**Kick-off: manual coffee grinder**

Our retail customers want a hand-cranked burr grinder for people who brew one to three cups at home and change between moka pot, filter and French press. Their complaint about the grinders they sell now is that the setting is awkward to change and wanders.

**Use**
- Hopper and cup each take 40 g, about 110 cm³.
- The grind is set and read from above, with beans loaded and the cup on. The burr gap runs from 0.3 mm or finer to at least 0.8 mm, in repeatable steps of at most 0.07 mm.
- A locked setting withstands a 0.5 N m twist by hand.
- The cup comes off in less than a quarter turn, shows its contents, and stays on during grinding.
- The burrs can be brushed clean without tools.

**Loads**
- Grinding takes about 1 N m. The hand should push with no more than 12 N.
- A stone or hard bean can stop the burrs. Nothing may break at 4 N m.
- People lean on the handle with about 30 N.

**Size**
- At most 200 mm high, 185 mm long with the handle out, and 95 mm across the body.
- At most 600 g empty.

**Environment**
- Kitchen use, with oily grounds and damp hands. Only the cup is washed.
- The gripped surface must not chip or stain.
- Food-contact parts comply with EC 1935/2004 and, for plastics, EU 10/2011.

**Business**
- 50,000 a year, at a factory cost of no more than €15.
- We are a housewares maker with assembly lines, a press shop, a toolroom, plastics moulding, CNC turning and milling, and polishing. Regular suppliers cover die casting, sintered and moulded metal powders, cold heading, springs, rubber, glass, turned wood, plating, painting and standard hardware. Nobody on our list fires technical ceramics.

Please come back with a layout, the load cases and a verdict on each target.

**Design reasoning**

### What the hand has to do

The crank radius comes first. At 1 N m, a 12 N push needs at least 83 mm. An 80 mm crank would take 12.5 N. I choose 111.5 mm, which gives 1000 / 111.5 = 9 N. With half the 85 mm rim and half the 26.4 mm knob, the grinder is 167 mm long.

A 4 N m jam then means 36 N at the knob. Leaning on the knob with 30 N tips the crank with 30 × 111.5 = 3.3 N m, which the shaft bearings must take.

### Setting the gap from above

The usual place for the adjusting nut is under the cone. It loses here, because the cup must come off to reach it. Instead the shaft hangs from a threaded dial that rests on the crank hub. Turning the dial clockwise draws the cone up into the ring for a finer grind. A spring pushes the cone down, so the gap opens when the dial is backed off.

The thread is M8 × 1. Twelve positions a turn move the cone 1 / 12 = 0.083 mm each. The cone's flank loses 0.61 mm of radius per millimetre of height, so one step changes the gap by 0.05 mm sideways, or 0.04 mm square to the teeth. Two turns cover the range.

A sprung detent could hold the dial, but one that resists 0.5 N m also needs 0.5 N m at every change. I use a toothed lock. It slides on the shaft's flats, drops into the dial's notches and is held down by a cap nut. Four turns of the nut let the lock rise 4 mm, and its teeth reach only 1.8 mm into the notches. Dial and shaft are keyed together while cranking, so the setting cannot creep.

On centred flats the lock would also fit half a turn round, six steps out. So the shaft's upper pair of flats sits 0.5 mm off the middle, and crank and lock go on one way only. One flat cut 1 mm deeper would do the same, but leave only 43% of the thread's round instead of 54%. With grooves all alike, the dial would not show its step. One to four dots mark every third step, and a groove in the lock's tab points to them.

### Burrs that pull beans in

The ring is 40 mm across, with 36 fine teeth grouped on nine coarse ribs. The cone is 32.4 mm across, with 30 fine teeth under a four-lobed feed screw. The lobes' steep faces lead and overhang, so they drive beans downward.

Cutting these skewed teeth one by one is slow at 50,000 sets a year. Ceramic is out, since no supplier fires it. Both burrs are moulded from stainless 420 powder and hardened. Slides form the cone's flutes. Only the faces that centre the burrs are ground: the ring's flange and the mouth of the cone's bore.

### Keeping the cone central

The hopper carries everything that aligns the burrs: the ring's seat below, and a central hub on three ribs above. It has about 39 cm³ of material. In die-cast zinc that is some 250 g against 60 g in plastic, and would take the grinder to about 700 g. I mould it in PBT with 30% glass, for stiffness, and ream the hub true to the burr seat.

Ball bearings would hold the shaft closer, but cost more and need protection from coffee dust. Two flanged plastic bushes, 37.5 mm apart between centres, serve instead. Leaning on the knob loads each with about 3345 / 37.5 = 89 N. The price is play: 0.07 mm in the middle of the tolerances, 0.12 mm at worst.

Six crush ribs centre the ring burr and three keys hold it against turning. At a jam each key takes about 69 N on 8 mm², or 9 MPa.

### Carrying a jam from knob to palm

- **Knob pin:** 36 N acts 15.5 mm above the blade. On the 5 mm tail that is 558 / 12.3 = 45 MPa.
- **Crank:** a 3 mm stainless 304 blade is the core. Its own hole would guide the shaft over only 3 mm, so a moulded steel hub is riveted in, with a 12.5 mm bore. A jacket of glass-filled nylon covers the blade's edges and underside. At the blade's 19.7 mm waist a jam bends it with 36 × 66.5 / 194 = 12 MPa; 304 yields at about 200 MPa.
- **Shaft:** 8 mm stainless 303 bar, 5.9 mm across the flats. Even a plain 5.9 mm round would see only 16 × 4000 / (π × 5.9³) = 99 MPa, and soft 303 yields in shear at about 110 MPa. The same cautious sum for a 6 mm shaft with flats in proportion gives about 235 MPa, so I stay at 8 mm.
- **Screws:** three on a 48 mm circle pass the torque from hopper to shell, 4000 / (3 × 24) = 56 N each.

### A steel body round a plastic bowl

The gripped surface must not chip, which counts against paint. The shell is bare stainless 304, drawn from 0.8 mm sheet. It tapers from about 81 mm under the rim to 71 mm at the foot. The rim is turned down, so the palm meets a round instead of a cut edge. One O-ring closes the slit between hopper and shell. Another closes the way in from the cup and clamps the ring burr in its seat.

### A cup that opens with a short twist

A screw thread would need more care to start and more turning. Three bayonet lugs lock in 36 degrees. A sponge gasket, squeezed from 3 to 2.2 mm, presses them down behind 0.4 mm detents. Ribs in the collar bar the wrong entries. Windows over the ledges let the collar be moulded in ABS without slides. The cup is clear copolyester: glass would show the grounds as well, but breaks when dropped.

### Made and bought

The dial is ABS moulded over a turned steel insert, the lock is acetal, and the cap nut is turned from 303. Knob and knob cap are PP. The knob pin is cold headed. Gasket and foot pad are die-cut. Bushes, O-rings, washers, the M5 lock nut and the tapping screws are catalogue parts.

The spring is 1 mm wire, 11 mm outside, with three active coils. Its rate is about 3 N/mm, so 4 to 6 mm of compression gives 12 to 18 N over the range.

### Putting it together

1. Press the bushes into the hopper and the ring burr into its seat. Add both O-rings, shell and collar, drive the three screws, and stick on the gasket.
2. Fix the cone on the shaft with washer and lock nut. Add spring and thrust washer, and pass the shaft up through the bushes.
3. Rivet the hub into the blade and mould the jacket on. Rivet the knob's pin and snap in the cap.
4. Fit the second thrust washer, crank, dial, lock and cap nut. Stick the pad on the cup and twist the cup on.

### Verdict against the targets

- **Capacity:** met, against 110 cm³. The hopper holds about 150 cm³ to the brim. The cup holds about 147 cm³ below the cone at its lowest.
- **Gap and steps:** met as a range, from contact to about 1.0 mm square to the teeth against 0.3 to 0.8 mm, in 0.04 mm steps against 0.07 mm. That the steps repeat is not shown, since play and centring errors are larger than a step.
- **Set and read from above:** setting is met, after undoing the cap nut. Reading is missed: the dots show the step, also after cleaning, but not which of the two turns the dial is on. Before release I have to work out a mark or a stop that tells the turns apart and still lets the dial unscrew for cleaning; the model has neither.
- **Locked setting, 0.5 N m:** to be tested. The twist puts about 5 N on each of nine teeth, but the acetal also bears on threaded flats.
- **Cup:** met on the 36-degree turn, against 90, and the clear wall. Staying on while grinding is to be tested.
- **Cleaning without tools:** met. Nut, lock and dial come off by hand, the crank lifts away and the spindle drops out. The ring stays in and is brushed in place.
- **Hand force:** met, 9 N against 12 N.
- **Jam at 4 N m:** to be tested. Pin, crank and shaft have margin by calculation; the burrs' teeth and the screws in their plastic bosses need proof.
- **Leaning with 30 N:** to be tested. I estimate that the hopper lets the cone shift by 0.05 mm.
- **Size:** met. 181.5 mm high, 167 mm long, 85 mm across, against 200, 185 and 95 mm.
- **Mass:** met, 510 g against 600 g.
- **Chipping and staining:** no coating to chip; staining is to be tested.
- **Kitchen use:** to be tested, with oily grounds on the ABS collar, damp hands on the shell and washing of the cup with its glued pad.
- **Food contact:** to be tested.
- **Cost:** not costed. Moulded burrs, plain bushes and the one-piece hopper serve it, but parts and assembly have to be priced against €15 at 50,000 a year.

Weak spots still open:
- Play and centring errors can add up to about 0.16 mm at the outlet, so the finest settings are uneven and the teeth can touch on the first few steps. Bushes with a closer bore have to reduce this.
- The dial needs two turns for its range, so the user must count turns from where the burrs touch. This stands as a miss until the turns can be told apart.
- The cone bears endwise on the narrow shoulders where the shaft's flats end. Tightened to 1.5 N m, the M5 nut pulls with about 1500 N on 7.1 mm², or 210 MPa, so the bar must be specified cold-drawn, with a proof stress well above that.

design.py (build123d, millimetres) builds the pieces and their assembly, and ends with product, the parts list, where each made piece names the folder of its shop programs. Its other words: bodies: what moves as one, the first standing still; joins: how the copies of a body hold; joints: a tree, each at 0 in the pose drawn; after: joints that move first; holds_by: the pair that keeps a setting, or hand, or load; stops: copies that meet at the end of a range; couples: gears, screws, belts and cables; springs: their two ends; order: each copy with the way it comes from, and how far; show: about six seconds of the product at work; set: formed after fitting; comes_out: pulls right out; bends: pressed aside as the other moves; yearly: how many are made in a year; spec: the ratings, loads, sizes and flows of such a product; turn: leaves its place by turning; tolerances: datums, sizes and fits that matter, by piece.

FILE: design.py
"""Hand coffee grinder with conical burrs and a twelve-step dial on top of the crank."""
from math import cos, degrees, radians, sin, tan

from build123d import *


WALL, DRAFT, PLAY = 2, 0.5, 0.1
UP = (Align.CENTER, Align.CENTER, Align.MIN)

# Shell
RIM_D, BOWL_D = 85, 79.5
SHELL_H, SHELL_T, SHELL_TAPER, SHELL_CORNER, RIM_R, RIM_DROP = 65, 0.8, 4.5, 3, 1.4, 2.5
SCREW_CIRCLE, SCREW_D, SCREW_L, SCREW_HOLE = 48, 2.9, 13, 3.4

# Hopper
RIB_ANGLE, RIB_T, RIB_TOE = 131, 2, 26.5
FLOOR_TO_RIM = SHELL_H - SHELL_T
HOPPER_H = FLOOR_TO_RIM - RIM_R
THROAT_D, THROAT_Z, FUNNEL_SLOPE, BOWL_BLEND = 32, 11.4, 40, 25
HUB_D, HUB_L, GUSSET_R, LIP_T, LIP_PLAY = 15, 43, 30, 1.5, 0.2
BOSS_D, PILOT_D, PILOT_DEPTH = 6.4, 2.5, 13
CORD, SEAL_ROOM, RIM_SEAL_D, BURR_SEAL_D = 1.5, 1.2, 76, 37  # O-rings 76 x 1.5 and 37 x 1.5, squeezed by a fifth
CRUSH_RIBS, CRUSH_R, CRUSH = 6, 1, 0.05

# Burrs; a row is height, tip radius, fine tooth depth, coarse tooth depth, twist
RING_D, RING_H, RING_NECK_D, RING_NECK_H = 40, 17, 36, 8
KEY_W, KEY_DEPTH, KEY_H, RING_PLAY = 4, 1.5, 7, 0.25
RING_TEETH, RING_RIBS, CONE_TEETH, TOOTH_FACE = 36, 9, 30, 35
RING_ROWS = [(0, 15.5, 0.4, 0, 0), (5, 13, 0.9, 0, 6), (RING_H, 15, 0.2, 2.5, 6)]
CONE_H, CONE_RECESS, CONE_TOUCH, CONE_PILOT = 21, 9, 2, 4
CONE_ROWS = [(0, 16.2, 0.4, 0, 0), (1, 16.15, 0.4, 0, 0), (7, 12.5, 0.9, 0, -8), (CONE_RECESS, 11.7, 1, 0, -10)]
LOBES, LOBE_R, LOBE_ROOT_R, LOBE_LAND, LOBE_TWIST, FLUTE_RUN_OUT = 4, 10.5, 6.3, 6, -60, 7

# Shaft and what sits on it
THREAD_D, PITCH, THREAD_L, RUN_OUT = 8, 1, 22, 1.5  # M8 x 1
JOURNAL_D = 7.98  # bright bar 8 h9, as the bushes ask, at the middle of its band
FLATS, SHAFT_FLATS = 6, 5.9  # in the holes and on the shaft
STUD_D, STUD_PITCH, RELIEF_D, RELIEF_W = 5, 0.8, 3.8, 1.6  # M5
TIP_CHAMFER, NIP = 0.7, 0.3
BUSH_D, BUSH_L, BUSH_FLANGE, BUSH_T = 10, 7.5, 15, 1
WASHER_T, BURR_WASHER_T = 1.6, 1  # ISO 7089
SPRING_D, SPRING_WIRE, SPRING_COILS, SPRING_FREE, SPRING_FITTED = 11, 1, 3, 13, 8
TRAVEL = PITCH  # the cone moves one turn of the dial either way

# Crank
CRANK_R, CRANK_HUB_R, TIP_R, BORDER, BORDER_EDGE = 111.5, 22, 7.8, 1.2, 0.6
FLARE_ANGLE, FLARE_END, ARM_TAPER, COVER_R = 49, 45, 2.8, 24
BLADE_T, COVER_T, SLEEVE_D, SLEEVE_L = 3, 1.5, 14, 8.5
SPIGOT_FLATS, SLEEVE_FLANGE_D, HUB_HEAD_LAP, HUB_HEAD_H = 10, 18, 0.8, 1
RISE_FROM, RISE_TO = 33, 87
RISE_ANGLE, SWEEP_R, CREASE_R = 7, 30, 6
RISE = (RISE_TO - RISE_FROM) * tan(radians(RISE_ANGLE))
ANCHOR_D, ANCHOR_CIRCLE = 4.5, 28

# Knob
KNOB_D, KNOB_CAP_D, KNOB_SEAM = 26.4, 22.4, 0.4
KNOB_H, KNOB_FOOT_D, KNOB_BEARING, BEAD_D, BARB, CATCH, FLANK = 28, 20, 16, 20.8, 0.5, 1.6, 0.5
PIN_D, PIN_HEAD_D, PIN_HEAD_H, TAIL_D, TAIL_ROOT, RIVET_D, RIVET_H = 8, 11, 2, 5, 0.4, 7.5, 1.5
PIN_L = COVER_T + KNOB_BEARING + 0.5

# Dial, lock and cap nut
DIAL_D, DIAL_EDGE, RECESS_D = 45, 1.2, 29
STEPS, TICKS, TICK_L, TICK_DEPTH = 12, 24, 2, 0.4
DOT_D, DOT_R, DOT_PITCH = 1, 17.5, 7  # the pitch in degrees
FLAT_SHIFT = -0.5  # of the shaft's upper flats off its middle, for crank and lock to fit one way round
LOCK_D, LOCK_ROOT_D, TOOTH_W, TOOTH_TIP, TAB_W = 25, 20.2, 4.2, 2, 13.4
DIAL_H, RECESS_DEPTH, LOCK_T, LOCK_H, TAB_T = 10.8, 1, 3.8, 7.8, 1.8
INSERT_D, INSERT_H, INSERT_PROUD, GROOVE_D, GROOVE_W, EDGE_BREAK = 13, 8, 1, 11.6, 2, 0.3
NUT_D, NUT_EDGE, NUT_FLANGE_D, NUT_RIBS, NUT_RIB_DEPTH = 13, 1, 17.6, 48, 0.2
DISH_D, DISH_DEPTH = 10.5, 0.4
NUT_H, NUT_FLANGE_H, NUT_GRIP, NUT_THREAD_L, NUT_DRILLED = 16, 2.5, 8, 11.5, 13.2

# Collar and cup
COLLAR_D, COLLAR_BORE, COLLAR_T, COLLAR_LIP, COLLAR_SKIRT = 75, 70.6, 2, 4, 9.5
CUP_D, CUP_H, CUP_TAPER, CUP_CORNER = 65.2, 60, 1, 4
LUG_D, LUG_T, LUG_ARC, STOP_ARC, BAYONET_TURN = 70, 3, 24, 4, 36
DETENT_H, DETENT_ARC, CUP_LIFT, GUARDS, GUARD_ARC = 0.4, 7, 0.6, 4, 2.5
GASKET_BORE, GASKET_D, GASKET_T, GASKET_FITTED = 57.4, 63.6, 3, 2.2
PAD_D, PAD_T = 55, 1.5
LEDGE_Z = -COLLAR_T - GASKET_FITTED - LUG_T

# Heights above the table
Z_SHELL = PAD_T + CUP_H + GASKET_FITTED + COLLAR_T
Z_HOPPER = Z_SHELL + SHELL_T
Z_RING = Z_HOPPER + SEAL_ROOM - RING_NECK_H
Z_CONE = Z_RING - CONE_TOUCH - TRAVEL
Z_SHAFT = Z_CONE + CONE_H
Z_HUB = Z_SHAFT + SPRING_FITTED + WASHER_T + BUSH_T
Z_THRUST = Z_HUB + HUB_L + BUSH_T
Z_CRANK = Z_THRUST + WASHER_T + SLEEVE_L
Z_DIAL = Z_CRANK + BLADE_T + HUB_HEAD_H
Z_LOCK = Z_DIAL + INSERT_H
Z_NUT = Z_LOCK + LOCK_T
Z_PIN = Z_CRANK + RISE + BLADE_T
Z_KNOB = Z_PIN + COVER_T

# Along the shaft, from the cone's top
SEAT_END = CONE_RECESS + NIP - CONE_H
FLATS_FROM = Z_THRUST - BUSH_T / 2 - Z_SHAFT
SHAFT_TIP = Z_NUT + NUT_GRIP - Z_SHAFT


def lean(height, angle=DRAFT):
    return height * tan(radians(angle))


def polar(radius, angle):
    return radius * cos(radians(angle)), radius * sin(radians(angle))


def profile(*corners, plane=Plane.XZ):
    """A closed outline; a corner's third number rounds it."""
    with BuildSketch() as sketch:
        with BuildLine():
            Polyline([corner[:2] for corner in corners], close=True)
        make_face()
        for x, y, radius in (corner for corner in corners if len(corner) == 3):
            fillet(sketch.vertices().sort_by_distance((x, y, 0))[0], radius)
    return plane * sketch.sketch


def sector(inner, outer, start, end):
    with BuildSketch() as sketch:
        Circle(outer)
        Circle(inner, mode=Mode.SUBTRACT)
        Polygon((0, 0), polar(2 * outer, start), polar(2 * outer, end), align=None, mode=Mode.INTERSECT)
    return sketch.sketch


def keyhole(d=THREAD_D + PLAY, flats=FLATS, shift=0):
    """A double-D; without sizes, the hole that slides on the shaft's flats."""
    with BuildSketch() as sketch:
        Circle(d / 2)
        with Locations((0, shift)):
            Rectangle(2 * d, flats, mode=Mode.INTERSECT)
    return sketch.sketch


def ring(bore, outside, height):
    with BuildPart() as part:
        Cylinder(outside / 2, height, align=UP)
        Hole(bore / 2)
    return part.part


def shell_bore(z):
    """The shell's inside radius, z above its floor."""
    return BOWL_D / 2 - lean(FLOOR_TO_RIM - z, SHELL_TAPER)


SHELL_INSIDE = [(0, SHELL_T), (shell_bore(0), SHELL_T, SHELL_CORNER), (BOWL_D / 2, SHELL_H, RIM_R), (RIM_D / 2, SHELL_H, RIM_R)]
SHELL_OUTSIDE = [(0, 0), (shell_bore(-SHELL_T) + SHELL_T, 0, SHELL_CORNER + SHELL_T),
                 (shell_bore(FLOOR_TO_RIM - SHELL_T) + SHELL_T, FLOOR_TO_RIM, RIM_R - SHELL_T), (RIM_D / 2 - SHELL_T, FLOOR_TO_RIM, RIM_R - SHELL_T)]
SLOPE = lean(1, FUNNEL_SLOPE)
KNEE_Z = THROAT_Z + (shell_bore(THROAT_Z) - SEAL_ROOM - WALL - THROAT_D / 2) * SLOPE / (1 - lean(SLOPE, SHELL_TAPER))
FLOOR_HOLE = RING_NECK_D + 0.6
RIB_UNDERSIDE = [(HUB_D / 2 - 1, Z_HUB - Z_HOPPER + 4), (THROAT_D / 2 - 0.5, THROAT_Z - 0.5), (THROAT_D / 2 + 1, THROAT_Z - 0.5)]


def make_shell():
    edge = SHELL_H - RIM_DROP
    with BuildPart() as shell:  # the rim is turned down, so that the palm meets a round and no cut edge
        revolve(profile(*SHELL_OUTSIDE, (RIM_D / 2 - SHELL_T, edge), (RIM_D / 2, edge), *SHELL_INSIDE[::-1]), Axis.Z)
        Hole(FLOOR_HOLE / 2)
        with PolarLocations(SCREW_CIRCLE / 2, 3, 60):
            Hole(SCREW_HOLE / 2)
    return shell.part


def make_hopper():
    seat, throat, under_lip = (RING_D + RING_PLAY) / 2, THROAT_D / 2, HOPPER_H - LIP_T
    seat_h = RING_H - RING_NECK_H + SEAL_ROOM
    outer_knee_z = KNEE_Z - lean(WALL, (90 - FUNNEL_SLOPE) / 2)
    outer_knee = shell_bore(outer_knee_z) - SEAL_ROOM
    neck = seat + WALL + lean(THROAT_Z, 1)
    foot = Z_HUB - Z_HOPPER
    crown = foot + HUB_L
    with BuildPart() as rib:
        half = RIB_T / 2 + lean(crown)
        extrude(profile((-half, 0), (half, 0), (RIB_T / 2, crown), (-RIB_T / 2, crown), plane=Plane.YZ), BOWL_D, both=True)
        toe_z = THROAT_Z + (RIB_TOE - throat) * SLOPE - 1
        revolve(profile(*RIB_UNDERSIDE, (RIB_TOE, toe_z), (RIB_TOE - 3, crown - 16, 20), (HUB_D / 2 - 1, crown - 1)), Axis.Z, mode=Mode.INTERSECT)
    with BuildPart() as crush_rib:
        revolve(profile((0, CORD), (CRUSH_R - 0.3, CORD), (CRUSH_R, 2 * CORD), (CRUSH_R, THROAT_Z), (0, THROAT_Z)), Axis.Z)
    with BuildPart() as hopper:
        revolve(profile((0, 0), (seat + WALL, 0), (neck, outer_knee_z - (outer_knee - neck) * SLOPE, 1), (outer_knee, outer_knee_z, BOWL_BLEND + WALL),
                        (shell_bore(under_lip) - SEAL_ROOM, under_lip), (shell_bore(under_lip) - LIP_PLAY, under_lip),
                        (shell_bore(HOPPER_H) - LIP_PLAY, HOPPER_H), (0, HOPPER_H)), Axis.Z)
        with PolarLocations(SCREW_CIRCLE / 2, 3, 60):
            Cone(BOSS_D / 2, BOSS_D / 2 + lean(KNEE_Z), KNEE_Z, align=UP)
            Cone(PILOT_D / 2, PILOT_D / 2 - lean(PILOT_DEPTH), PILOT_DEPTH, align=UP, mode=Mode.SUBTRACT)
        # A gusset carries each rib on under the funnel, to the burr seat and the shell's floor
        with BuildSketch():
            with PolarLocations(GUSSET_R / 2, 3):
                Rectangle(GUSSET_R, WALL)
        extrude(amount=KNEE_Z, taper=-DRAFT)
        # Burr seat, throat and bowl
        revolve(profile((0, 0), (seat + 0.2, 0), (seat, SEAL_ROOM), (seat - lean(seat_h), seat_h), (throat, seat_h), (throat, THROAT_Z),
                        (shell_bore(KNEE_Z) - SEAL_ROOM - WALL, KNEE_Z, BOWL_BLEND), (shell_bore(HOPPER_H) - SEAL_ROOM - WALL, HOPPER_H), (0, HOPPER_H)),
                Axis.Z, mode=Mode.SUBTRACT)
        fillet(hopper.edges().group_by(Axis.Z)[-1].sort_by(SortBy.LENGTH)[0], WALL)
        # Three keys take the ring's torque, and crush ribs without draft centre it; the drafted wall between them stands clear
        with BuildSketch(Plane.XY.offset(seat_h)):
            with PolarLocations(RING_D / 2, 3, 60):
                Rectangle(2 * (KEY_DEPTH - RING_PLAY), KEY_W - PLAY)
        extrude(amount=0.5 - KEY_H, taper=DRAFT)
        with PolarLocations(RING_D / 2 - CRUSH + CRUSH_R, CRUSH_RIBS, 30):
            add(crush_rib.part)
        # Hub, reamed 10 H7 for a flanged bush at each end
        bore = BUSH_D / 2
        revolve(profile((bore, foot + 0.5), (bore + 0.5, foot), (HUB_D / 2 + lean(HUB_L), foot),
                        (HUB_D / 2, crown), (bore + 0.5, crown), (bore, crown - 0.5)), Axis.Z)
        with PolarLocations(0, 3):
            add(rib.solids().sort_by(Axis.X)[-1])
    return hopper.part


def burr_teeth(rows, count, side, group=1):
    """Saw teeth, every group of them on one coarse rib. Their steep faces look anticlockwise in the ring (side 1), clockwise on the cone (-1)."""
    with BuildPart() as teeth:
        for z, tip, fine_depth, coarse_depth, twist in rows:
            points = []
            for k in range(count):
                crest = coarse_depth * (-k % group) / group
                root = coarse_depth * (group - k % group - 0.5) / group + fine_depth
                face = degrees(lean(root - crest, TOOTH_FACE) / tip)
                points += [polar(tip + side * depth, twist + side * (k * 360 / count + back)) for depth, back in ((crest, 0), (root, face))]
            with BuildSketch(Plane.XY.offset(z)):
                Polygon(*points[::side], align=None)
        loft(ruled=True)
    return teeth.part


def key_notches():
    """They stop short of the flange's underside, which the O-ring seals on."""
    with BuildPart() as notches:
        with BuildSketch(Plane.XY.offset(RING_H - KEY_H)):
            with PolarLocations(RING_D / 2, 3, 60):
                Rectangle(2 * KEY_DEPTH, KEY_W)
        extrude(amount=KEY_H, taper=-DRAFT)
    return notches.part


def make_ring_burr():
    """The flange is ground true to the teeth."""
    neck, flange = RING_NECK_D / 2, RING_D / 2
    with BuildPart() as burr:
        revolve(profile((0, 0), (neck - lean(RING_NECK_H), 0), (neck, RING_NECK_H), (flange, RING_NECK_H),
                        (flange, RING_H - 1), (flange - EDGE_BREAK, RING_H), (0, RING_H)), Axis.Z)
        add(key_notches(), mode=Mode.SUBTRACT)
        add(burr_teeth(RING_ROWS, RING_TEETH, 1, RING_TEETH // RING_RIBS), mode=Mode.SUBTRACT)
    return burr.part


def twisted(sketch):
    """The sketch, screwed up the cone's feed section on a left-hand helix; the first flute looks along +x."""
    screw = Solid.extrude_linear_with_rotation(sketch.face(), (0, 0, 0), (0, 0, CONE_H - CONE_RECESS), LOBE_TWIST)
    return Pos(Z=CONE_RECESS) * Rot(Z=-(360 / LOBES + LOBE_TWIST) / 2) * screw


def make_cone_burr():
    """A feed screw over fine teeth. Turned clockwise, the lobes' steep faces lead, and overhang so that they drive beans down."""
    pitch = 360 // LOBES
    with BuildSketch() as lobes:
        with BuildLine():
            for start in range(0, 360, pitch):
                edge, heel, root = polar(LOBE_R, start - LOBE_LAND / 2), polar(LOBE_R, start + LOBE_LAND / 2), polar(LOBE_ROOT_R, start - 2 * LOBE_LAND)
                RadiusArc(edge, heel, -LOBE_R)
                Line(root, edge)
                RadiusArc(heel, polar(LOBE_ROOT_R, start + pitch - 2 * LOBE_LAND), -1.5 * LOBE_R)
        make_face()
    with BuildPart() as burr:
        add(burr_teeth(CONE_ROWS, CONE_TEETH, -1))
        add(twisted(lobes.sketch))
        with Locations((0, 0, CONE_RECESS)):
            Cone(LOBE_R + PLAY, LOBE_ROOT_R - 0.5, FLUTE_RUN_OUT, align=UP)
        Cone(12, 6, CONE_RECESS, align=UP, mode=Mode.SUBTRACT)  # room for the nut
        # The mouth of the bore is ground 8 H7 and centres on the shaft's round; the flats below it drive
        extrude(Plane.XY.offset(CONE_H - CONE_PILOT) * keyhole(), -CONE_H, taper=-DRAFT / 2, mode=Mode.SUBTRACT)
        with Locations((0, 0, CONE_H)):
            CounterSinkHole(THREAD_D / 2, THREAD_D / 2 + EDGE_BREAK, CONE_PILOT, 90)
    return burr.part


def make_shaft():
    stud, relief, journal, thread = STUD_D / 2, RELIEF_D / 2, JOURNAL_D / 2, THREAD_D / 2
    journal_end = SHAFT_TIP - THREAD_L - RUN_OUT
    with BuildPart() as shaft:
        revolve(profile((0, -CONE_H), (stud - TIP_CHAMFER, -CONE_H), (stud, TIP_CHAMFER - CONE_H), (stud, SEAT_END - RELIEF_W),
                        (relief, SEAT_END - RELIEF_W), (relief, SEAT_END), (journal - EDGE_BREAK, SEAT_END), (journal, SEAT_END + EDGE_BREAK),
                        (journal, journal_end), (thread, journal_end), (thread, SHAFT_TIP - TIP_CHAMFER),
                        (thread - TIP_CHAMFER, SHAFT_TIP), (0, SHAFT_TIP)), Axis.Z)
        for start, end, shift in ((SEAT_END, -CONE_PILOT, 0), (FLATS_FROM, SHAFT_TIP, FLAT_SHIFT)):
            with BuildSketch(Plane.XY.offset(start)):
                with Locations((0, shift + (SHAFT_FLATS + THREAD_D) / 2), (0, shift - (SHAFT_FLATS + THREAD_D) / 2)):
                    Rectangle(THREAD_D, THREAD_D)
            extrude(amount=end - start, mode=Mode.SUBTRACT)
    return shaft.part


def crank_outline(inset, reach=CRANK_R):
    """Hub, flare, tapered arm and round tip."""
    tip = Vector(reach, 0) + Vector(polar(TIP_R, 90 - ARM_TAPER))
    waist = Vector(FLARE_END, tip.Y + lean(tip.X - FLARE_END, ARM_TAPER))
    root = Vector(polar(CRANK_HUB_R, FLARE_ANGLE))
    with BuildSketch() as outline:
        with BuildLine():
            side = Line(tip, waist)
            TangentArc(waist, root, tangent=side % 1)
            mirror(about=Plane.XZ)
            ThreePointArc(root, (-CRANK_HUB_R, 0), (root.X, -root.Y))
            ThreePointArc(tip, (reach + TIP_R, 0), (tip.X, -tip.Y))
        make_face()
        if inset:
            offset(amount=-inset)
    return outline.sketch


def crank_line(up):
    """The arm from the side, so far above the blade's underside."""
    back = lean(up, RISE_ANGLE / 2)
    return [(-CRANK_R, up), (RISE_FROM - back, up, SWEEP_R + BLADE_T - up), (RISE_TO - back, RISE + up, CREASE_R + up), (2 * CRANK_R, RISE + up)]


def crank_sleeve():
    """What lies of the hub under the blade, without its bore."""
    flange, body = SLEEVE_FLANGE_D / 2, SLEEVE_D / 2
    with BuildPart() as sleeve:
        revolve(profile((0, 0), (flange, 0), (flange, -WALL), (body, -WALL, 0.5), (body - lean(SLEEVE_L), -SLEEVE_L), (0, -SLEEVE_L)), Axis.Z)
    return sleeve.part


def make_crank_hub():
    """Riveted on a mandrel: the spigot swells into the blade's hole, and its flat head carries the dial's thrust."""
    with BuildPart() as hub:
        add(crank_sleeve())
        extrude(keyhole(SLEEVE_D, SPIGOT_FLATS), BLADE_T)
        extrude(Pos(Z=BLADE_T) * keyhole(SLEEVE_D + 2 * HUB_HEAD_LAP, SPIGOT_FLATS + 2 * HUB_HEAD_LAP), HUB_HEAD_H)
        extrude(keyhole(shift=FLAT_SHIFT), SLEEVE_L, both=True, mode=Mode.SUBTRACT)
    return hub.part


def make_crank_blade():
    """The crank's flat steel core: its top is the brushed face, and it carries the torque to the hub."""
    with BuildPart() as blade:
        extrude(crank_outline(BORDER), RISE + BLADE_T, both=True)
        extrude(profile(*crank_line(0), *crank_line(BLADE_T)[::-1]), CRANK_HUB_R, both=True, mode=Mode.INTERSECT)
        extrude(keyhole(SLEEVE_D, SPIGOT_FLATS), BLADE_T, mode=Mode.SUBTRACT)
        with PolarLocations(ANCHOR_CIRCLE / 2, 4, 45):
            Hole(ANCHOR_D / 2)
        with Locations((CRANK_R, 0, RISE + BLADE_T)):
            CounterSinkHole(TAIL_D / 2, TAIL_D / 2 + TAIL_ROOT, counter_sink_angle=90)
    return blade.part


def make_crank_jacket():
    top = RISE + BLADE_T + COVER_T
    with BuildPart() as walls:
        with BuildSketch(Plane.XY.offset(top)):
            add(crank_outline(0))
        extrude(amount=-top - WALL, taper=DRAFT)
    with BuildPart() as jacket:
        extrude(profile(*crank_line(-WALL), *crank_line(BLADE_T)[::-1]), 2 * CRANK_HUB_R, both=True)
        add(walls.part, mode=Mode.INTERSECT)
        upper = jacket.faces().filter_by(lambda face: face.normal_at().Z > 0.9)
        fillet([edge for edge in upper.edges() if sum(edge in face.edges() for face in upper) == 1], BORDER_EDGE)
        # The plastic wraps over the blade under the dial and under the knob
        Cylinder(COVER_R, BLADE_T + COVER_T, align=UP)
        with Locations((CRANK_R, 0, RISE)):
            Cylinder(KNOB_FOOT_D / 2, BLADE_T + COVER_T, align=UP)
        add(walls.part, mode=Mode.INTERSECT)
        Hole(SLEEVE_FLANGE_D / 2)
        with Locations((CRANK_R, 0)):
            Hole(PIN_HEAD_D / 2)
        add(make_crank_blade(), mode=Mode.SUBTRACT)
    return jacket.part

PIN_TOP = [(PIN_D / 2, 0), (PIN_D / 2, PIN_L), (PIN_HEAD_D / 2, PIN_L),
           (PIN_HEAD_D / 2, PIN_L + PIN_HEAD_H - 0.5), (PIN_HEAD_D / 2 - 0.5, PIN_L + PIN_HEAD_H), (0, PIN_L + PIN_HEAD_H)]


def make_knob_pin():
    """As riveted: the tail has swollen to fill the blade's hole."""
    end = -BLADE_T - RIVET_H
    with BuildPart() as pin:
        revolve(profile((0, end), (RIVET_D / 2, end, 1), (RIVET_D / 2, -BLADE_T), (TAIL_D / 2, -BLADE_T), (TAIL_D / 2, 0, TAIL_ROOT), *PIN_TOP), Axis.Z)
    return pin.part

def make_knob():
    """The bead for the cap has a ramp on both sides, so that it strips off the core."""
    rim, foot, mouth, bead, bore = KNOB_D / 2, KNOB_FOOT_D / 2, KNOB_CAP_D / 2 + KNOB_SEAM, BEAD_D / 2, PIN_D / 2 + PLAY
    ledge, belly = KNOB_H - WALL, KNOB_H / 2
    with BuildPart() as knob:
        revolve(profile((bore, 0), (foot, 0, 1), (rim - 0.5, belly, 25), (rim, KNOB_H, 1), (mouth, KNOB_H, 0.3), (mouth, ledge),
                        (bead + 0.3, ledge), (bead, ledge - 1), (bead, ledge - CATCH), (bead + BARB, ledge - CATCH - FLANK),
                        (rim - 0.5 - WALL, belly, 23), (foot + 0.5 - WALL, WALL, 0.5), (bore + WALL, WALL, 0.5),
                        (bore + WALL - 0.2, KNOB_BEARING), (bore + lean(KNOB_BEARING), KNOB_BEARING)), Axis.Z)
    return knob.part


def make_knob_cap():
    skirt, neck = BEAD_D / 2 - PLAY, CATCH + FLANK
    with BuildPart() as cap:
        revolve(profile((0, WALL), (KNOB_CAP_D / 2, WALL, 0.5), (KNOB_CAP_D / 2, 0), (skirt, 0), (skirt, -neck), (skirt + BARB, -neck),
                        (skirt + BARB, -2.6), (skirt - 0.2, -4), (skirt - 1.1, -4), (skirt - 1.2, 0), (0, 0)), Axis.Z)
    return cap.part


def lock_teeth(count, play):
    """A run of rounded teeth, centred on +y."""
    root, tip, base, land = LOCK_ROOT_D / 2, LOCK_D / 2 + play, TOOTH_W / 2 + play, TOOTH_TIP / 2 + play
    tooth = profile((root - 0.5, -base), (tip, -land, land), (tip, land, land), (root - 0.5, base), plane=Plane.XY)
    with BuildSketch() as teeth:
        Circle(root + play)
        with PolarLocations(0, count, 90 - (count // 2) * 360 / STEPS, count * 360 / STEPS):
            add(tooth)
    return teeth.sketch


def make_dial_insert():
    bore, outside, low, high = THREAD_D / 2, INSERT_D / 2, (INSERT_H - GROOVE_W) / 2, (INSERT_H + GROOVE_W) / 2
    with BuildPart() as insert:  # knurled on the upper land; the mould shuts on the lower
        revolve(profile((bore, 0), (outside - EDGE_BREAK, 0), (outside, EDGE_BREAK), (outside, low), (GROOVE_D / 2, low), (GROOVE_D / 2, high),
                        (outside, high), (outside, INSERT_H - EDGE_BREAK), (outside - EDGE_BREAK, INSERT_H), (bore, INSERT_H)), Axis.Z)
    return insert.part


def make_dial():
    foot, recess, hub = DIAL_D / 2, RECESS_D / 2, INSERT_D / 2 + WALL
    edge, floor, under = foot - lean(DIAL_H, 1.5), DIAL_H - RECESS_DEPTH, INSERT_H - WALL
    with BuildPart() as tick:  # a vee that runs over the edge and down the side as a grip
        with BuildLine(Plane.XZ):
            FilletPolyline((edge - TICK_L, DIAL_H), (edge, DIAL_H), (foot, INSERT_PROUD - 0.5), radius=DIAL_EDGE)
        with BuildSketch(Plane.YZ.offset(edge - TICK_L)):
            Polygon((0, DIAL_H - TICK_DEPTH), (2 * TICK_DEPTH, DIAL_H + TICK_DEPTH), (-2 * TICK_DEPTH, DIAL_H + TICK_DEPTH), align=None)
        sweep()
    with BuildPart() as dial:
        revolve(profile((0, INSERT_PROUD), (hub, INSERT_PROUD), (hub + 0.1, under, 0.5), (recess + 0.5, under, 1.5),
                        (recess + 0.6, DIAL_H - WALL, 0.5), (edge - WALL, DIAL_H - WALL, 0.5), (foot - WALL, INSERT_PROUD), (foot, INSERT_PROUD),
                        (edge, DIAL_H, DIAL_EDGE), (recess, DIAL_H), (recess - 0.4, floor), (0, floor)), Axis.Z)
        with BuildSketch(Plane.XY.offset(INSERT_H - EDGE_BREAK)):
            add(lock_teeth(STEPS, 2 * PLAY))
        extrude(amount=DIAL_H, mode=Mode.SUBTRACT)
        with PolarLocations(0, TICKS):
            add(tick.part, mode=Mode.SUBTRACT)
        # One to four dots mark every third step, rising toward coarse
        with BuildSketch(Plane.XY.offset(DIAL_H - TICK_DEPTH)):
            for dots in range(1, STEPS // 3 + 1):
                with PolarLocations(DOT_R, dots, -90 * dots - DOT_PITCH * (dots - 1) / 2, DOT_PITCH * dots):
                    Circle(DOT_D / 2)
        extrude(amount=2 * TICK_DEPTH, taper=-DRAFT, mode=Mode.SUBTRACT)
        Hole(GROOVE_D / 2)
        add(make_dial_insert(), mode=Mode.SUBTRACT)
    return dial.part


def make_lock():
    """Its teeth rise round the cap nut's flange as a crown, by which the fingers lift it."""
    with BuildPart() as lock:
        extrude(lock_teeth(STEPS - 3, 0), LOCK_H)
        # The tab stands out over three notches, as pointer and finger lift
        with BuildSketch(Plane.XY.offset(LOCK_H - TAB_T)):
            Circle(LOCK_D / 2)
            Rectangle(TAB_W, LOCK_D, align=(Align.CENTER, Align.MAX), mode=Mode.INTERSECT)
        extrude(amount=TAB_T)
        with BuildSketch(Plane.XY.offset(LOCK_T)):
            Circle(NUT_FLANGE_D / 2 + 2 * PLAY)
        extrude(amount=LOCK_H, taper=-DRAFT, mode=Mode.SUBTRACT)
        # The groove that points to the dial's marks
        with BuildSketch(Plane.XY.offset(LOCK_H - TICK_DEPTH)):
            with Locations((0, -LOCK_D / 2)):
                Rectangle(DOT_D, 2 * TICK_L)
        extrude(amount=2 * TICK_DEPTH, taper=-DRAFT, mode=Mode.SUBTRACT)
        extrude(keyhole(THREAD_D + 2 * PLAY, FLATS + PLAY, FLAT_SHIFT), LOCK_T, mode=Mode.SUBTRACT)
    return lock.part


def make_cap_nut():
    flange, body, core = NUT_FLANGE_D / 2, NUT_D / 2, (THREAD_D - PITCH) / 2
    with BuildPart() as nut:
        revolve(profile((THREAD_D / 2, 0), (flange, 0), (flange, NUT_FLANGE_H, NUT_EDGE), (body, NUT_FLANGE_H, 0.5), (body, NUT_H, NUT_EDGE),
                        (DISH_D / 2, NUT_H), (DISH_D / 2, NUT_H - DISH_DEPTH), (0, NUT_H - DISH_DEPTH),
                        (0, NUT_DRILLED + lean(core, 20)), (core, NUT_DRILLED), (core, NUT_THREAD_L), (THREAD_D / 2, NUT_THREAD_L)), Axis.Z)
        with BuildSketch(Plane.XY.offset(NUT_FLANGE_H + 1)):  # straight knurl
            with PolarLocations(body + NUT_RIB_DEPTH / 2, NUT_RIBS, 180 / NUT_RIBS):
                RegularPolygon(1.5 * NUT_RIB_DEPTH, 4)
        extrude(amount=NUT_H - NUT_EDGE - NUT_FLANGE_H - 1.1, mode=Mode.SUBTRACT)
    return nut.part


def bayonet_window():
    """The opening over a ledge of the collar. It leaves a detent behind the seated lug: steep toward the lug, gentle toward the entry."""
    crest = LEDGE_Z + DETENT_H
    with BuildPart() as window:
        with BuildSketch(Plane.XY.offset(LEDGE_Z)):
            add(sector(CUP_D / 2 + 0.2, COLLAR_BORE / 2 + 0.1, -LUG_ARC / 2 - DETENT_ARC - 1, LUG_ARC / 2))
        extrude(amount=-LEDGE_Z, taper=-3)
        detent = profile((-0.1, LEDGE_Z), (-0.6, crest), (-1.5, crest), (-3.5, LEDGE_Z), plane=Plane.YZ.rotated((0, 0, -LUG_ARC / 2)))
        extrude(detent, COLLAR_D, both=True, mode=Mode.SUBTRACT)
    return window.part


def make_collar():
    outside, bore, lip, spigot = COLLAR_D / 2, COLLAR_BORE / 2, shell_bore(COLLAR_LIP) + SHELL_T + 2 * PLAY, GASKET_BORE / 2
    free, blind = -LUG_ARC / 2 - BAYONET_TURN, 120 - LUG_ARC - BAYONET_TURN - STOP_ARC
    guards = [free + 120 * bay - blind * k / GUARDS for bay in range(3) for k in range(GUARDS)]
    with BuildPart() as collar:
        revolve(profile((FLOOR_HOLE / 2, 0), (lip - 0.1, 0), (lip, COLLAR_LIP), (outside, COLLAR_LIP), (outside - 0.2, -COLLAR_SKIRT, 1),
                        (bore, -COLLAR_SKIRT), (bore - 0.1, -COLLAR_T), (spigot, -COLLAR_T), (spigot - 0.1, LEDGE_Z),
                        (spigot - 1.2, LEDGE_Z), (spigot - 1.4, -COLLAR_T), (FLOOR_HOLE / 2 + 0.1, -COLLAR_T)), Axis.Z)
        # Three blocks, each cut by its window to a ledge with an end stop. Ribs bar the bays between, so that the lugs enter only before a ledge
        with BuildSketch(Plane.XY.offset(-COLLAR_T)):
            with PolarLocations(0, 3):
                add(sector(CUP_D / 2 + 0.2, bore + 0.5, -LUG_ARC / 2 - DETENT_ARC, LUG_ARC / 2 + STOP_ARC))
            add([sector(CUP_D / 2 + 0.2, bore + 0.5, angle - GUARD_ARC, angle) for angle in guards])
        extrude(amount=COLLAR_T - COLLAR_SKIRT, taper=1)
        # The ribs' feet are a hard seat for the cup's rim
        with BuildSketch(Plane.XY.offset(-COLLAR_T)):
            add([sector(GASKET_D / 2 + PLAY, bore + 0.5, angle - GUARD_ARC, angle) for angle in guards])
        extrude(amount=CUP_LIFT - GASKET_FITTED, taper=1)
        with PolarLocations(0, 3):
            add(bayonet_window(), mode=Mode.SUBTRACT)
        with PolarLocations(SCREW_CIRCLE / 2, 3, 60):
            Hole(SCREW_HOLE / 2)
    return collar.part


def make_cup():
    mouth = CUP_D / 2
    base = mouth - lean(CUP_H, CUP_TAPER)
    with BuildPart() as lug:
        with BuildSketch(Plane.XY.offset(CUP_H - LUG_T)):
            add(sector(mouth - WALL / 2, LUG_D / 2, -LUG_ARC / 2, LUG_ARC / 2))
        extrude(amount=LUG_T)
        chamfer(lug.edges().filter_by(GeomType.LINE).group_by(Axis.Z)[0].sort_by(Axis.Y)[-1], 4, 1.5, reference=lug.faces().sort_by(Axis.Z)[0])
    with BuildPart() as cup:
        revolve(profile((0, 0), (base, 0, CUP_CORNER), (mouth, CUP_H), (mouth - WALL, CUP_H),
                        (base - WALL, WALL, CUP_CORNER - WALL), (0, WALL)), Axis.Z)
        with PolarLocations(0, 3):
            add(lug.part)
    return cup.part


def make_gasket():
    """At its free thickness; the cup's rim squeezes it by a good quarter, and it presses the lugs down behind their detents."""
    return ring(GASKET_BORE, GASKET_D, GASKET_T)


def make_foot_pad():
    with BuildPart() as pad:
        Cylinder(PAD_D / 2, PAD_T, align=UP)
    return pad.part


def o_ring(bore):
    with BuildPart() as part:
        Torus((bore + CORD) / 2, CORD / 2)
    return part.part


def make_rim_seal():
    """Shuts the slit between hopper and shell."""
    return o_ring(RIM_SEAL_D)


def make_burr_seal():
    """Squeezed by the screws, it clamps the ring burr against the shoulder of its seat."""
    return o_ring(BURR_SEAL_D)


def make_spring():
    return ring(SPRING_D - 2 * SPRING_WIRE, SPRING_D, SPRING_FITTED)


def make_bush():
    bore, outside, end = THREAD_D / 2, BUSH_D / 2, BUSH_T - BUSH_L
    with BuildPart() as bush:
        revolve(profile((bore, end), (outside - 0.5, end), (outside, end + 0.8), (outside, 0), (BUSH_FLANGE / 2, 0),
                        (BUSH_FLANGE / 2, BUSH_T, 0.2), (bore + 0.3, BUSH_T), (bore, BUSH_T - 0.3)), Axis.Z)
    return bush.part


def make_thrust_washer():
    return ring(8.4, 16, WASHER_T)


def make_burr_washer():
    return ring(5.3, 10, BURR_WASHER_T)


def make_burr_nut():
    with BuildPart() as nut:  # ISO 7040 M5, tightened to 1.5 N m
        with BuildSketch():
            RegularPolygon(4, 6, major_radius=False)
        extrude(amount=4.7)
        Cylinder(3.75, 6.2, align=UP)
        Hole(STUD_D / 2)
    return nut.part


def make_screw():
    with BuildPart() as screw:
        revolve(profile((0, -SCREW_L), (0.3, -SCREW_L), (SCREW_D / 2, 2.3 - SCREW_L), (SCREW_D / 2, 0),
                        (2.75, 0), (2.75, 1.4), (1.8, 2.4), (0, 2.4)), Axis.Z)
    return screw.part


if __name__ == "__main__":
    bush, washer, screw = make_bush(), make_thrust_washer(), make_screw()
    turned, flipped = Rot(Z=RIB_ANGLE), Rot(X=180)
    assembly = Compound(children=[
        Pos(Z=Z_HOPPER) * turned * make_hopper(),  # Hopper-1
        Pos(Z=Z_SHELL) * turned * make_shell(),  # Shell-1
        Pos(Z=Z_SHELL) * turned * make_collar(),  # Collar-1
        Pos(Z=Z_RING) * turned * make_ring_burr(),  # Ring burr-1
        Pos(Z=Z_HOPPER + SEAL_ROOM / 2) * make_burr_seal(),  # Burr seal-1
        Pos(Z=Z_HOPPER + HOPPER_H - LIP_T - CORD / 2) * make_rim_seal(),  # Rim seal-1
        *[Pos(Z=Z_SHELL - COLLAR_T) * turned * place * flipped * screw for place in PolarLocations(SCREW_CIRCLE / 2, 3, 60)],  # Screw
        Pos(Z=Z_HUB) * flipped * bush,  # Bush-1
        Pos(Z=Z_HUB + HUB_L) * bush,  # Bush-2
        Pos(Z=Z_SHAFT) * make_shaft(),  # Shaft-1
        Pos(Z=Z_CONE) * make_cone_burr(),  # Cone burr-1
        Pos(Z=Z_CONE + CONE_RECESS) * flipped * make_burr_washer(),  # Burr washer-1
        Pos(Z=Z_CONE + CONE_RECESS - BURR_WASHER_T) * flipped * make_burr_nut(),  # Burr nut-1
        Pos(Z=Z_SHAFT) * make_spring(),  # Spring-1
        Pos(Z=Z_SHAFT + SPRING_FITTED) * washer,  # Thrust washer-1
        Pos(Z=Z_THRUST) * washer,  # Thrust washer-2
        Pos(Z=Z_CRANK) * make_crank_hub(),  # Crank hub-1
        Pos(Z=Z_CRANK) * make_crank_blade(),  # Crank blade-1
        Pos(Z=Z_CRANK) * make_crank_jacket(),  # Crank jacket-1
        Pos(CRANK_R, 0, Z_PIN) * make_knob_pin(),  # Knob pin-1
        Pos(CRANK_R, 0, Z_KNOB) * make_knob(),  # Knob-1
        Pos(CRANK_R, 0, Z_KNOB + KNOB_H - WALL) * make_knob_cap(),  # Knob cap-1
        Pos(Z=Z_DIAL) * make_dial_insert(),  # Dial insert-1
        Pos(Z=Z_DIAL) * make_dial(),  # Dial-1
        Pos(Z=Z_LOCK) * make_lock(),  # Lock-1
        Pos(Z=Z_NUT) * make_cap_nut(),  # Cap nut-1
        Pos(Z=Z_SHELL - COLLAR_T - GASKET_T) * make_gasket(),  # Gasket-1
        Pos(Z=PAD_T) * turned * make_cup(),  # Cup-1
        Pos(Z=0) * make_foot_pad(),  # Foot pad-1
    ])

ABOVE, BELOW = [0, 0, 1], [0, 0, -1]
JAM_TORQUE = 4000  # N mm, put in by the hand at the knob
LIFT = 4  # of cap nut and lock, to free the dial
UNDO, SWING = 360 * LIFT / PITCH, 360 * TRAVEL / PITCH


def thread(male, d, pitch, start, end):
    return {"male": male, "d": d, "pitch": pitch, "from": [0, 0, start], "to": [0, 0, end]}


product = {
    "name": "Hand coffee grinder",
    "yearly": 50000,
    "pieces": {
        # Glass-filled, since the hopper's ribs keep the burrs in line
        "Hopper": {"folder": "hopper", "material": "PBT-GF30", "finish": "black plastic"},
        "Shell": {"folder": "shell", "material": "stainless steel 304", "finish": "stainless steel"},
        "Collar": {"folder": "collar", "material": "ABS", "finish": "black plastic"},
        "Ring burr": {"folder": "ring_burr", "material": "stainless steel 420", "finish": "stainless steel"},
        "Cone burr": {"folder": "cone_burr", "material": "stainless steel 420", "finish": "stainless steel"},
        "Shaft": {"folder": "shaft", "material": "stainless steel 303", "finish": "stainless steel",
                  "threads": [thread(True, THREAD_D, PITCH, SHAFT_TIP, SHAFT_TIP - THREAD_L),
                              thread(True, STUD_D, STUD_PITCH, -CONE_H, SEAT_END - RELIEF_W)]},
        "Spring": {"folder": "spring", "material": "stainless steel 304", "finish": "stainless steel"},
        "Crank hub": {"folder": "crank_hub", "material": "stainless steel 304", "finish": "stainless steel", "set": True},
        # The top face is brushed along the arm after tumbling
        "Crank blade": {"folder": "crank_blade", "material": "stainless steel 304", "finish": "stainless steel"},
        "Crank jacket": {"folder": "crank_jacket", "material": "PA6-GF30", "finish": "black plastic"},
        "Knob pin": {"folder": "knob_pin", "material": "stainless steel 304", "finish": "stainless steel", "set": True},
        "Knob": {"folder": "knob", "material": "PP", "finish": "black plastic"},
        "Knob cap": {"folder": "knob_cap", "material": "PP", "finish": "black plastic"},
        "Dial insert": {"folder": "dial_insert", "material": "stainless steel 303", "finish": "stainless steel",
                        "threads": [thread(False, THREAD_D, PITCH, 0, INSERT_H)]},
        "Dial": {"folder": "dial", "material": "ABS", "finish": "black plastic"},
        "Lock": {"folder": "lock", "material": "acetal (POM)", "finish": "black plastic"},
        "Cap nut": {"folder": "cap_nut", "material": "stainless steel 303", "finish": "stainless steel",
                    "threads": [thread(False, THREAD_D, PITCH, 0, NUT_THREAD_L)]},
        "Cup": {"folder": "cup", "material": "copolyester", "finish": "clear"},
        "Gasket": {"folder": "gasket", "material": "foam", "finish": "white plastic"},  # silicone sponge, which takes little set
        "Foot pad": {"folder": "foot_pad", "material": "rubber EPDM", "finish": "black rubber"},
        "Bush": {"bought": "flanged plain bush 8 x 10 x 7.5, flange 15, plastic", "material": "filled pa6 with solid lubricant",
                 "finish": "dark grey plastic", "grams": 0.45},
        "Rim seal": {"bought": f"ORING {RIM_SEAL_D}x{CORD}", "material": "silicone", "finish": "black rubber"},
        "Burr seal": {"bought": f"ORING {BURR_SEAL_D}x{CORD}", "material": "silicone", "finish": "black rubber"},
        "Thrust washer": {"bought": "ISO7089 M8", "material": "stainless steel 304", "finish": "stainless steel"},
        "Burr washer": {"bought": "ISO7089 M5", "material": "stainless steel 304", "finish": "stainless steel"},
        "Burr nut": {"bought": "ISO7040 M5", "material": "stainless steel 304", "finish": "stainless steel"},
        "Screw": {"bought": "TAPPING 2.9x13", "material": "stainless steel 304", "finish": "stainless steel"},
    },
    "bodies": {
        "frame": ["Hopper-1"],
        "crank": ["Crank hub-1", "Crank blade-1", "Crank jacket-1", "Knob pin-1", "Thrust washer-1", "Thrust washer-2"],
        "knob": ["Knob-1", "Knob cap-1"],
        "spindle": ["Shaft-1", "Cone burr-1", "Burr washer-1", "Burr nut-1", "Spring-1"],
        "dial": ["Dial-1", "Dial insert-1"],
        "lock": ["Lock-1"],
        "cap nut": ["Cap nut-1"],
        "cup": ["Cup-1", "Foot pad-1"],
    },
    "joins": [
        # The bushes are drawn as pressed in, without their oversize; gasket and pad are self-adhesive
        ["Bush-1", "Hopper-1", "press"], ["Bush-2", "Hopper-1", "press"], ["Gasket-1", "Collar-1", "glue"],
        ["Ring burr-1", "Hopper-1", "press"], ["Crank hub-1", "Crank blade-1", "stake"],
        ["Crank jacket-1", "Crank blade-1", "overmould"], ["Knob pin-1", "Crank blade-1", "stake"], ["Knob cap-1", "Knob-1", "snap"],
        ["Crank jacket-1", "Crank hub-1", "overmould"], ["Dial-1", "Dial insert-1", "overmould"], ["Foot pad-1", "Cup-1", "glue"],
    ],
    "joints": [
        {"name": "crank", "type": "hinge", "on": "frame", "moves": "crank", "at": [0, 0, Z_CRANK], "axis": BELOW},
        {"name": "knob", "type": "hinge", "on": "crank", "moves": "knob", "at": [CRANK_R, 0, Z_KNOB], "axis": ABOVE},
        # Gap, lock and dial have their working ranges. For cleaning, the lock lifts right off,
        # the dial unscrews on past its coarsest setting, and the spindle drops out
        {"name": "gap", "type": "slide", "on": "crank", "moves": "spindle", "at": [0, 0, Z_CRANK], "axis": BELOW, "range": [-TRAVEL, TRAVEL]},
        {"name": "cap nut", "type": "screw", "on": "spindle", "moves": "cap nut", "at": [0, 0, Z_NUT], "axis": ABOVE,
         "pitch": PITCH, "range": [0, 360 * (NUT_GRIP + 1) / PITCH], "comes_out": True, "holds_by": ["Cap nut-1", "Lock-1"]},
        {"name": "lock", "type": "slide", "on": "spindle", "moves": "lock", "at": [0, 0, Z_LOCK], "axis": ABOVE,
         "range": [0, LIFT], "after": {"cap nut": UNDO}},
        {"name": "dial", "type": "hinge", "on": "crank", "moves": "dial", "at": [0, 0, Z_DIAL], "axis": ABOVE,
         "range": [-SWING, SWING], "after": {"cap nut": UNDO, "lock": LIFT}, "holds_by": ["Lock-1", "Dial-1"]},
        # A bayonet, pushed up to pass its detents; at the end of this turn the cup comes off downward
        {"name": "cup", "type": "turn-slide", "on": "frame", "moves": "cup", "at": [0, 0, Z_SHELL + LEDGE_Z], "axis": BELOW,
         "range": {"slide": [-CUP_LIFT, 0], "turn": [0, BAYONET_TURN]}, "after": {"cup.slide": -CUP_LIFT}, "holds_by": ["Gasket-1", "Cup-1"]},
    ],
    "stops": [{"joint": "gap", "at": -TRAVEL, "between": ["Cone burr-1", "Ring burr-1"]},
              {"joint": "lock", "at": 0, "between": ["Lock-1", "Dial insert-1"]},
              {"joint": "lock", "at": LIFT, "between": ["Lock-1", "Cap nut-1"]},  # with the nut undone by LIFT
              {"joint": "cup.turn", "at": 0, "between": ["Cup-1", "Collar-1"]},
              {"joint": "cup.turn", "at": BAYONET_TURN, "between": ["Cup-1", "Collar-1"]}],
    "couples": [{"follows": "gap", "drive": "dial", "ratio": PITCH / 360, "between": ["Shaft-1", "Dial insert-1"]}],
    "bends": [["Gasket-1", "Cup-1"]],
    "springs": [{"copy": "Spring-1", "from": ["spindle", [0, 0, Z_SHAFT]], "to": ["crank", [0, 0, Z_SHAFT + SPRING_FITTED]]}],

    "order": [
        {"put": ["Hopper-1"]},
        {"put": ["Bush-1"], "from": BELOW, "travel": 35},
        {"put": ["Bush-2"], "from": ABOVE, "travel": 15},
        {"put": ["Ring burr-1"], "from": BELOW, "travel": 15},
        {"put": ["Burr seal-1"], "from": BELOW, "travel": 15},
        {"put": ["Rim seal-1"], "from": BELOW, "travel": 70},
        {"put": ["Shell-1"], "from": BELOW, "travel": 85},
        {"put": ["Collar-1"], "from": BELOW, "travel": 20},
        {"put": ["Screw-1", "Screw-2", "Screw-3"], "from": BELOW, "travel": 25},
        {"put": ["Gasket-1"], "from": BELOW, "travel": 15},
        {"group": "spindle", "steps": [
            {"put": ["Shaft-1"]},
            {"put": ["Cone burr-1"], "from": BELOW, "travel": 25},
            {"put": ["Burr washer-1"], "from": BELOW, "travel": 15},
            {"put": ["Burr nut-1"], "from": BELOW, "travel": 15},
            {"put": ["Spring-1"], "from": ABOVE, "travel": 100},
            {"put": ["Thrust washer-1"], "from": ABOVE, "travel": 90}]},
        {"put": ["@spindle"], "from": BELOW, "travel": 120},
        {"put": ["Thrust washer-2"], "from": ABOVE, "travel": 40},
        {"group": "crank", "steps": [
            {"put": ["Crank hub-1"]},
            {"put": ["Crank blade-1"], "from": ABOVE, "travel": 10},
            {"put": ["Crank jacket-1"], "from": BELOW, "travel": 20},  # moulded in place, with no way in
            {"put": ["Knob-1"], "from": ABOVE, "travel": 10},
            {"put": ["Knob pin-1"], "from": ABOVE, "travel": 40},
            {"put": ["Knob cap-1"], "from": ABOVE, "travel": 10}]},
        {"put": ["@crank"], "from": ABOVE, "travel": 40},
        # The dial is moulded in place round its insert
        {"group": "dial", "steps": [{"put": ["Dial insert-1"]}, {"put": ["Dial-1"], "from": ABOVE, "travel": 10}]},
        {"put": ["@dial"], "from": ABOVE, "travel": 35},
        {"put": ["Lock-1"], "from": ABOVE, "travel": 30},
        {"put": ["Cap nut-1"], "from": ABOVE, "travel": 25},
        {"group": "cup", "steps": [{"put": ["Cup-1"]}, {"put": ["Foot pad-1"], "from": BELOW, "travel": 10}]},
        {"put": ["@cup"], "from": BELOW, "travel": 20, "turn": {"at": [0, 0, 0], "axis": BELOW, "angle": BAYONET_TURN}},
    ],

    "show": [
        {"move": {"cap nut": UNDO}, "seconds": 0.7},
        {"move": {"lock": LIFT}, "seconds": 0.4},
        {"move": {"dial": 90}, "seconds": 0.7},
        {"move": {"lock": PITCH / 4}, "seconds": 0.4},
        {"move": {"cap nut": 90}, "seconds": 0.7},
        {"move": {"crank": 1080, "knob": 1080}, "seconds": 3.5, "steady": True},
    ],
    # The journal keeps the bar's band of 8 h9; the hub is reamed true to the burr seat
    "tolerances": {
        "Shaft": {"features": [{"at": [JOURNAL_D / 2, 0, FLATS_FROM / 2], "size": [-0.016, 0.02], "ra": 0.8}]},
        "Hopper": {"datums": [[RING_D / 2 + 1, 0, 0], [(RING_D + RING_PLAY) / 2, 0, 2 * CORD]],
                   "features": [{"at": [0, 0, Z_HUB - Z_HOPPER + HUB_L / 2], "d": BUSH_D, "size": "H7", "position": 0.06}]},
    },
    "spec": {
        "size": [CRANK_R + (RIM_D + KNOB_D) / 2, RIM_D, Z_KNOB + KNOB_H], "grams": 510,
        "work": [{"drive": "dial", "by": "finger", "out": "gap", "travel": 2 * TRAVEL}],
        "loads": [{"joint": "crank", "newtons": JAM_TORQUE / CRANK_R}],
    },
}
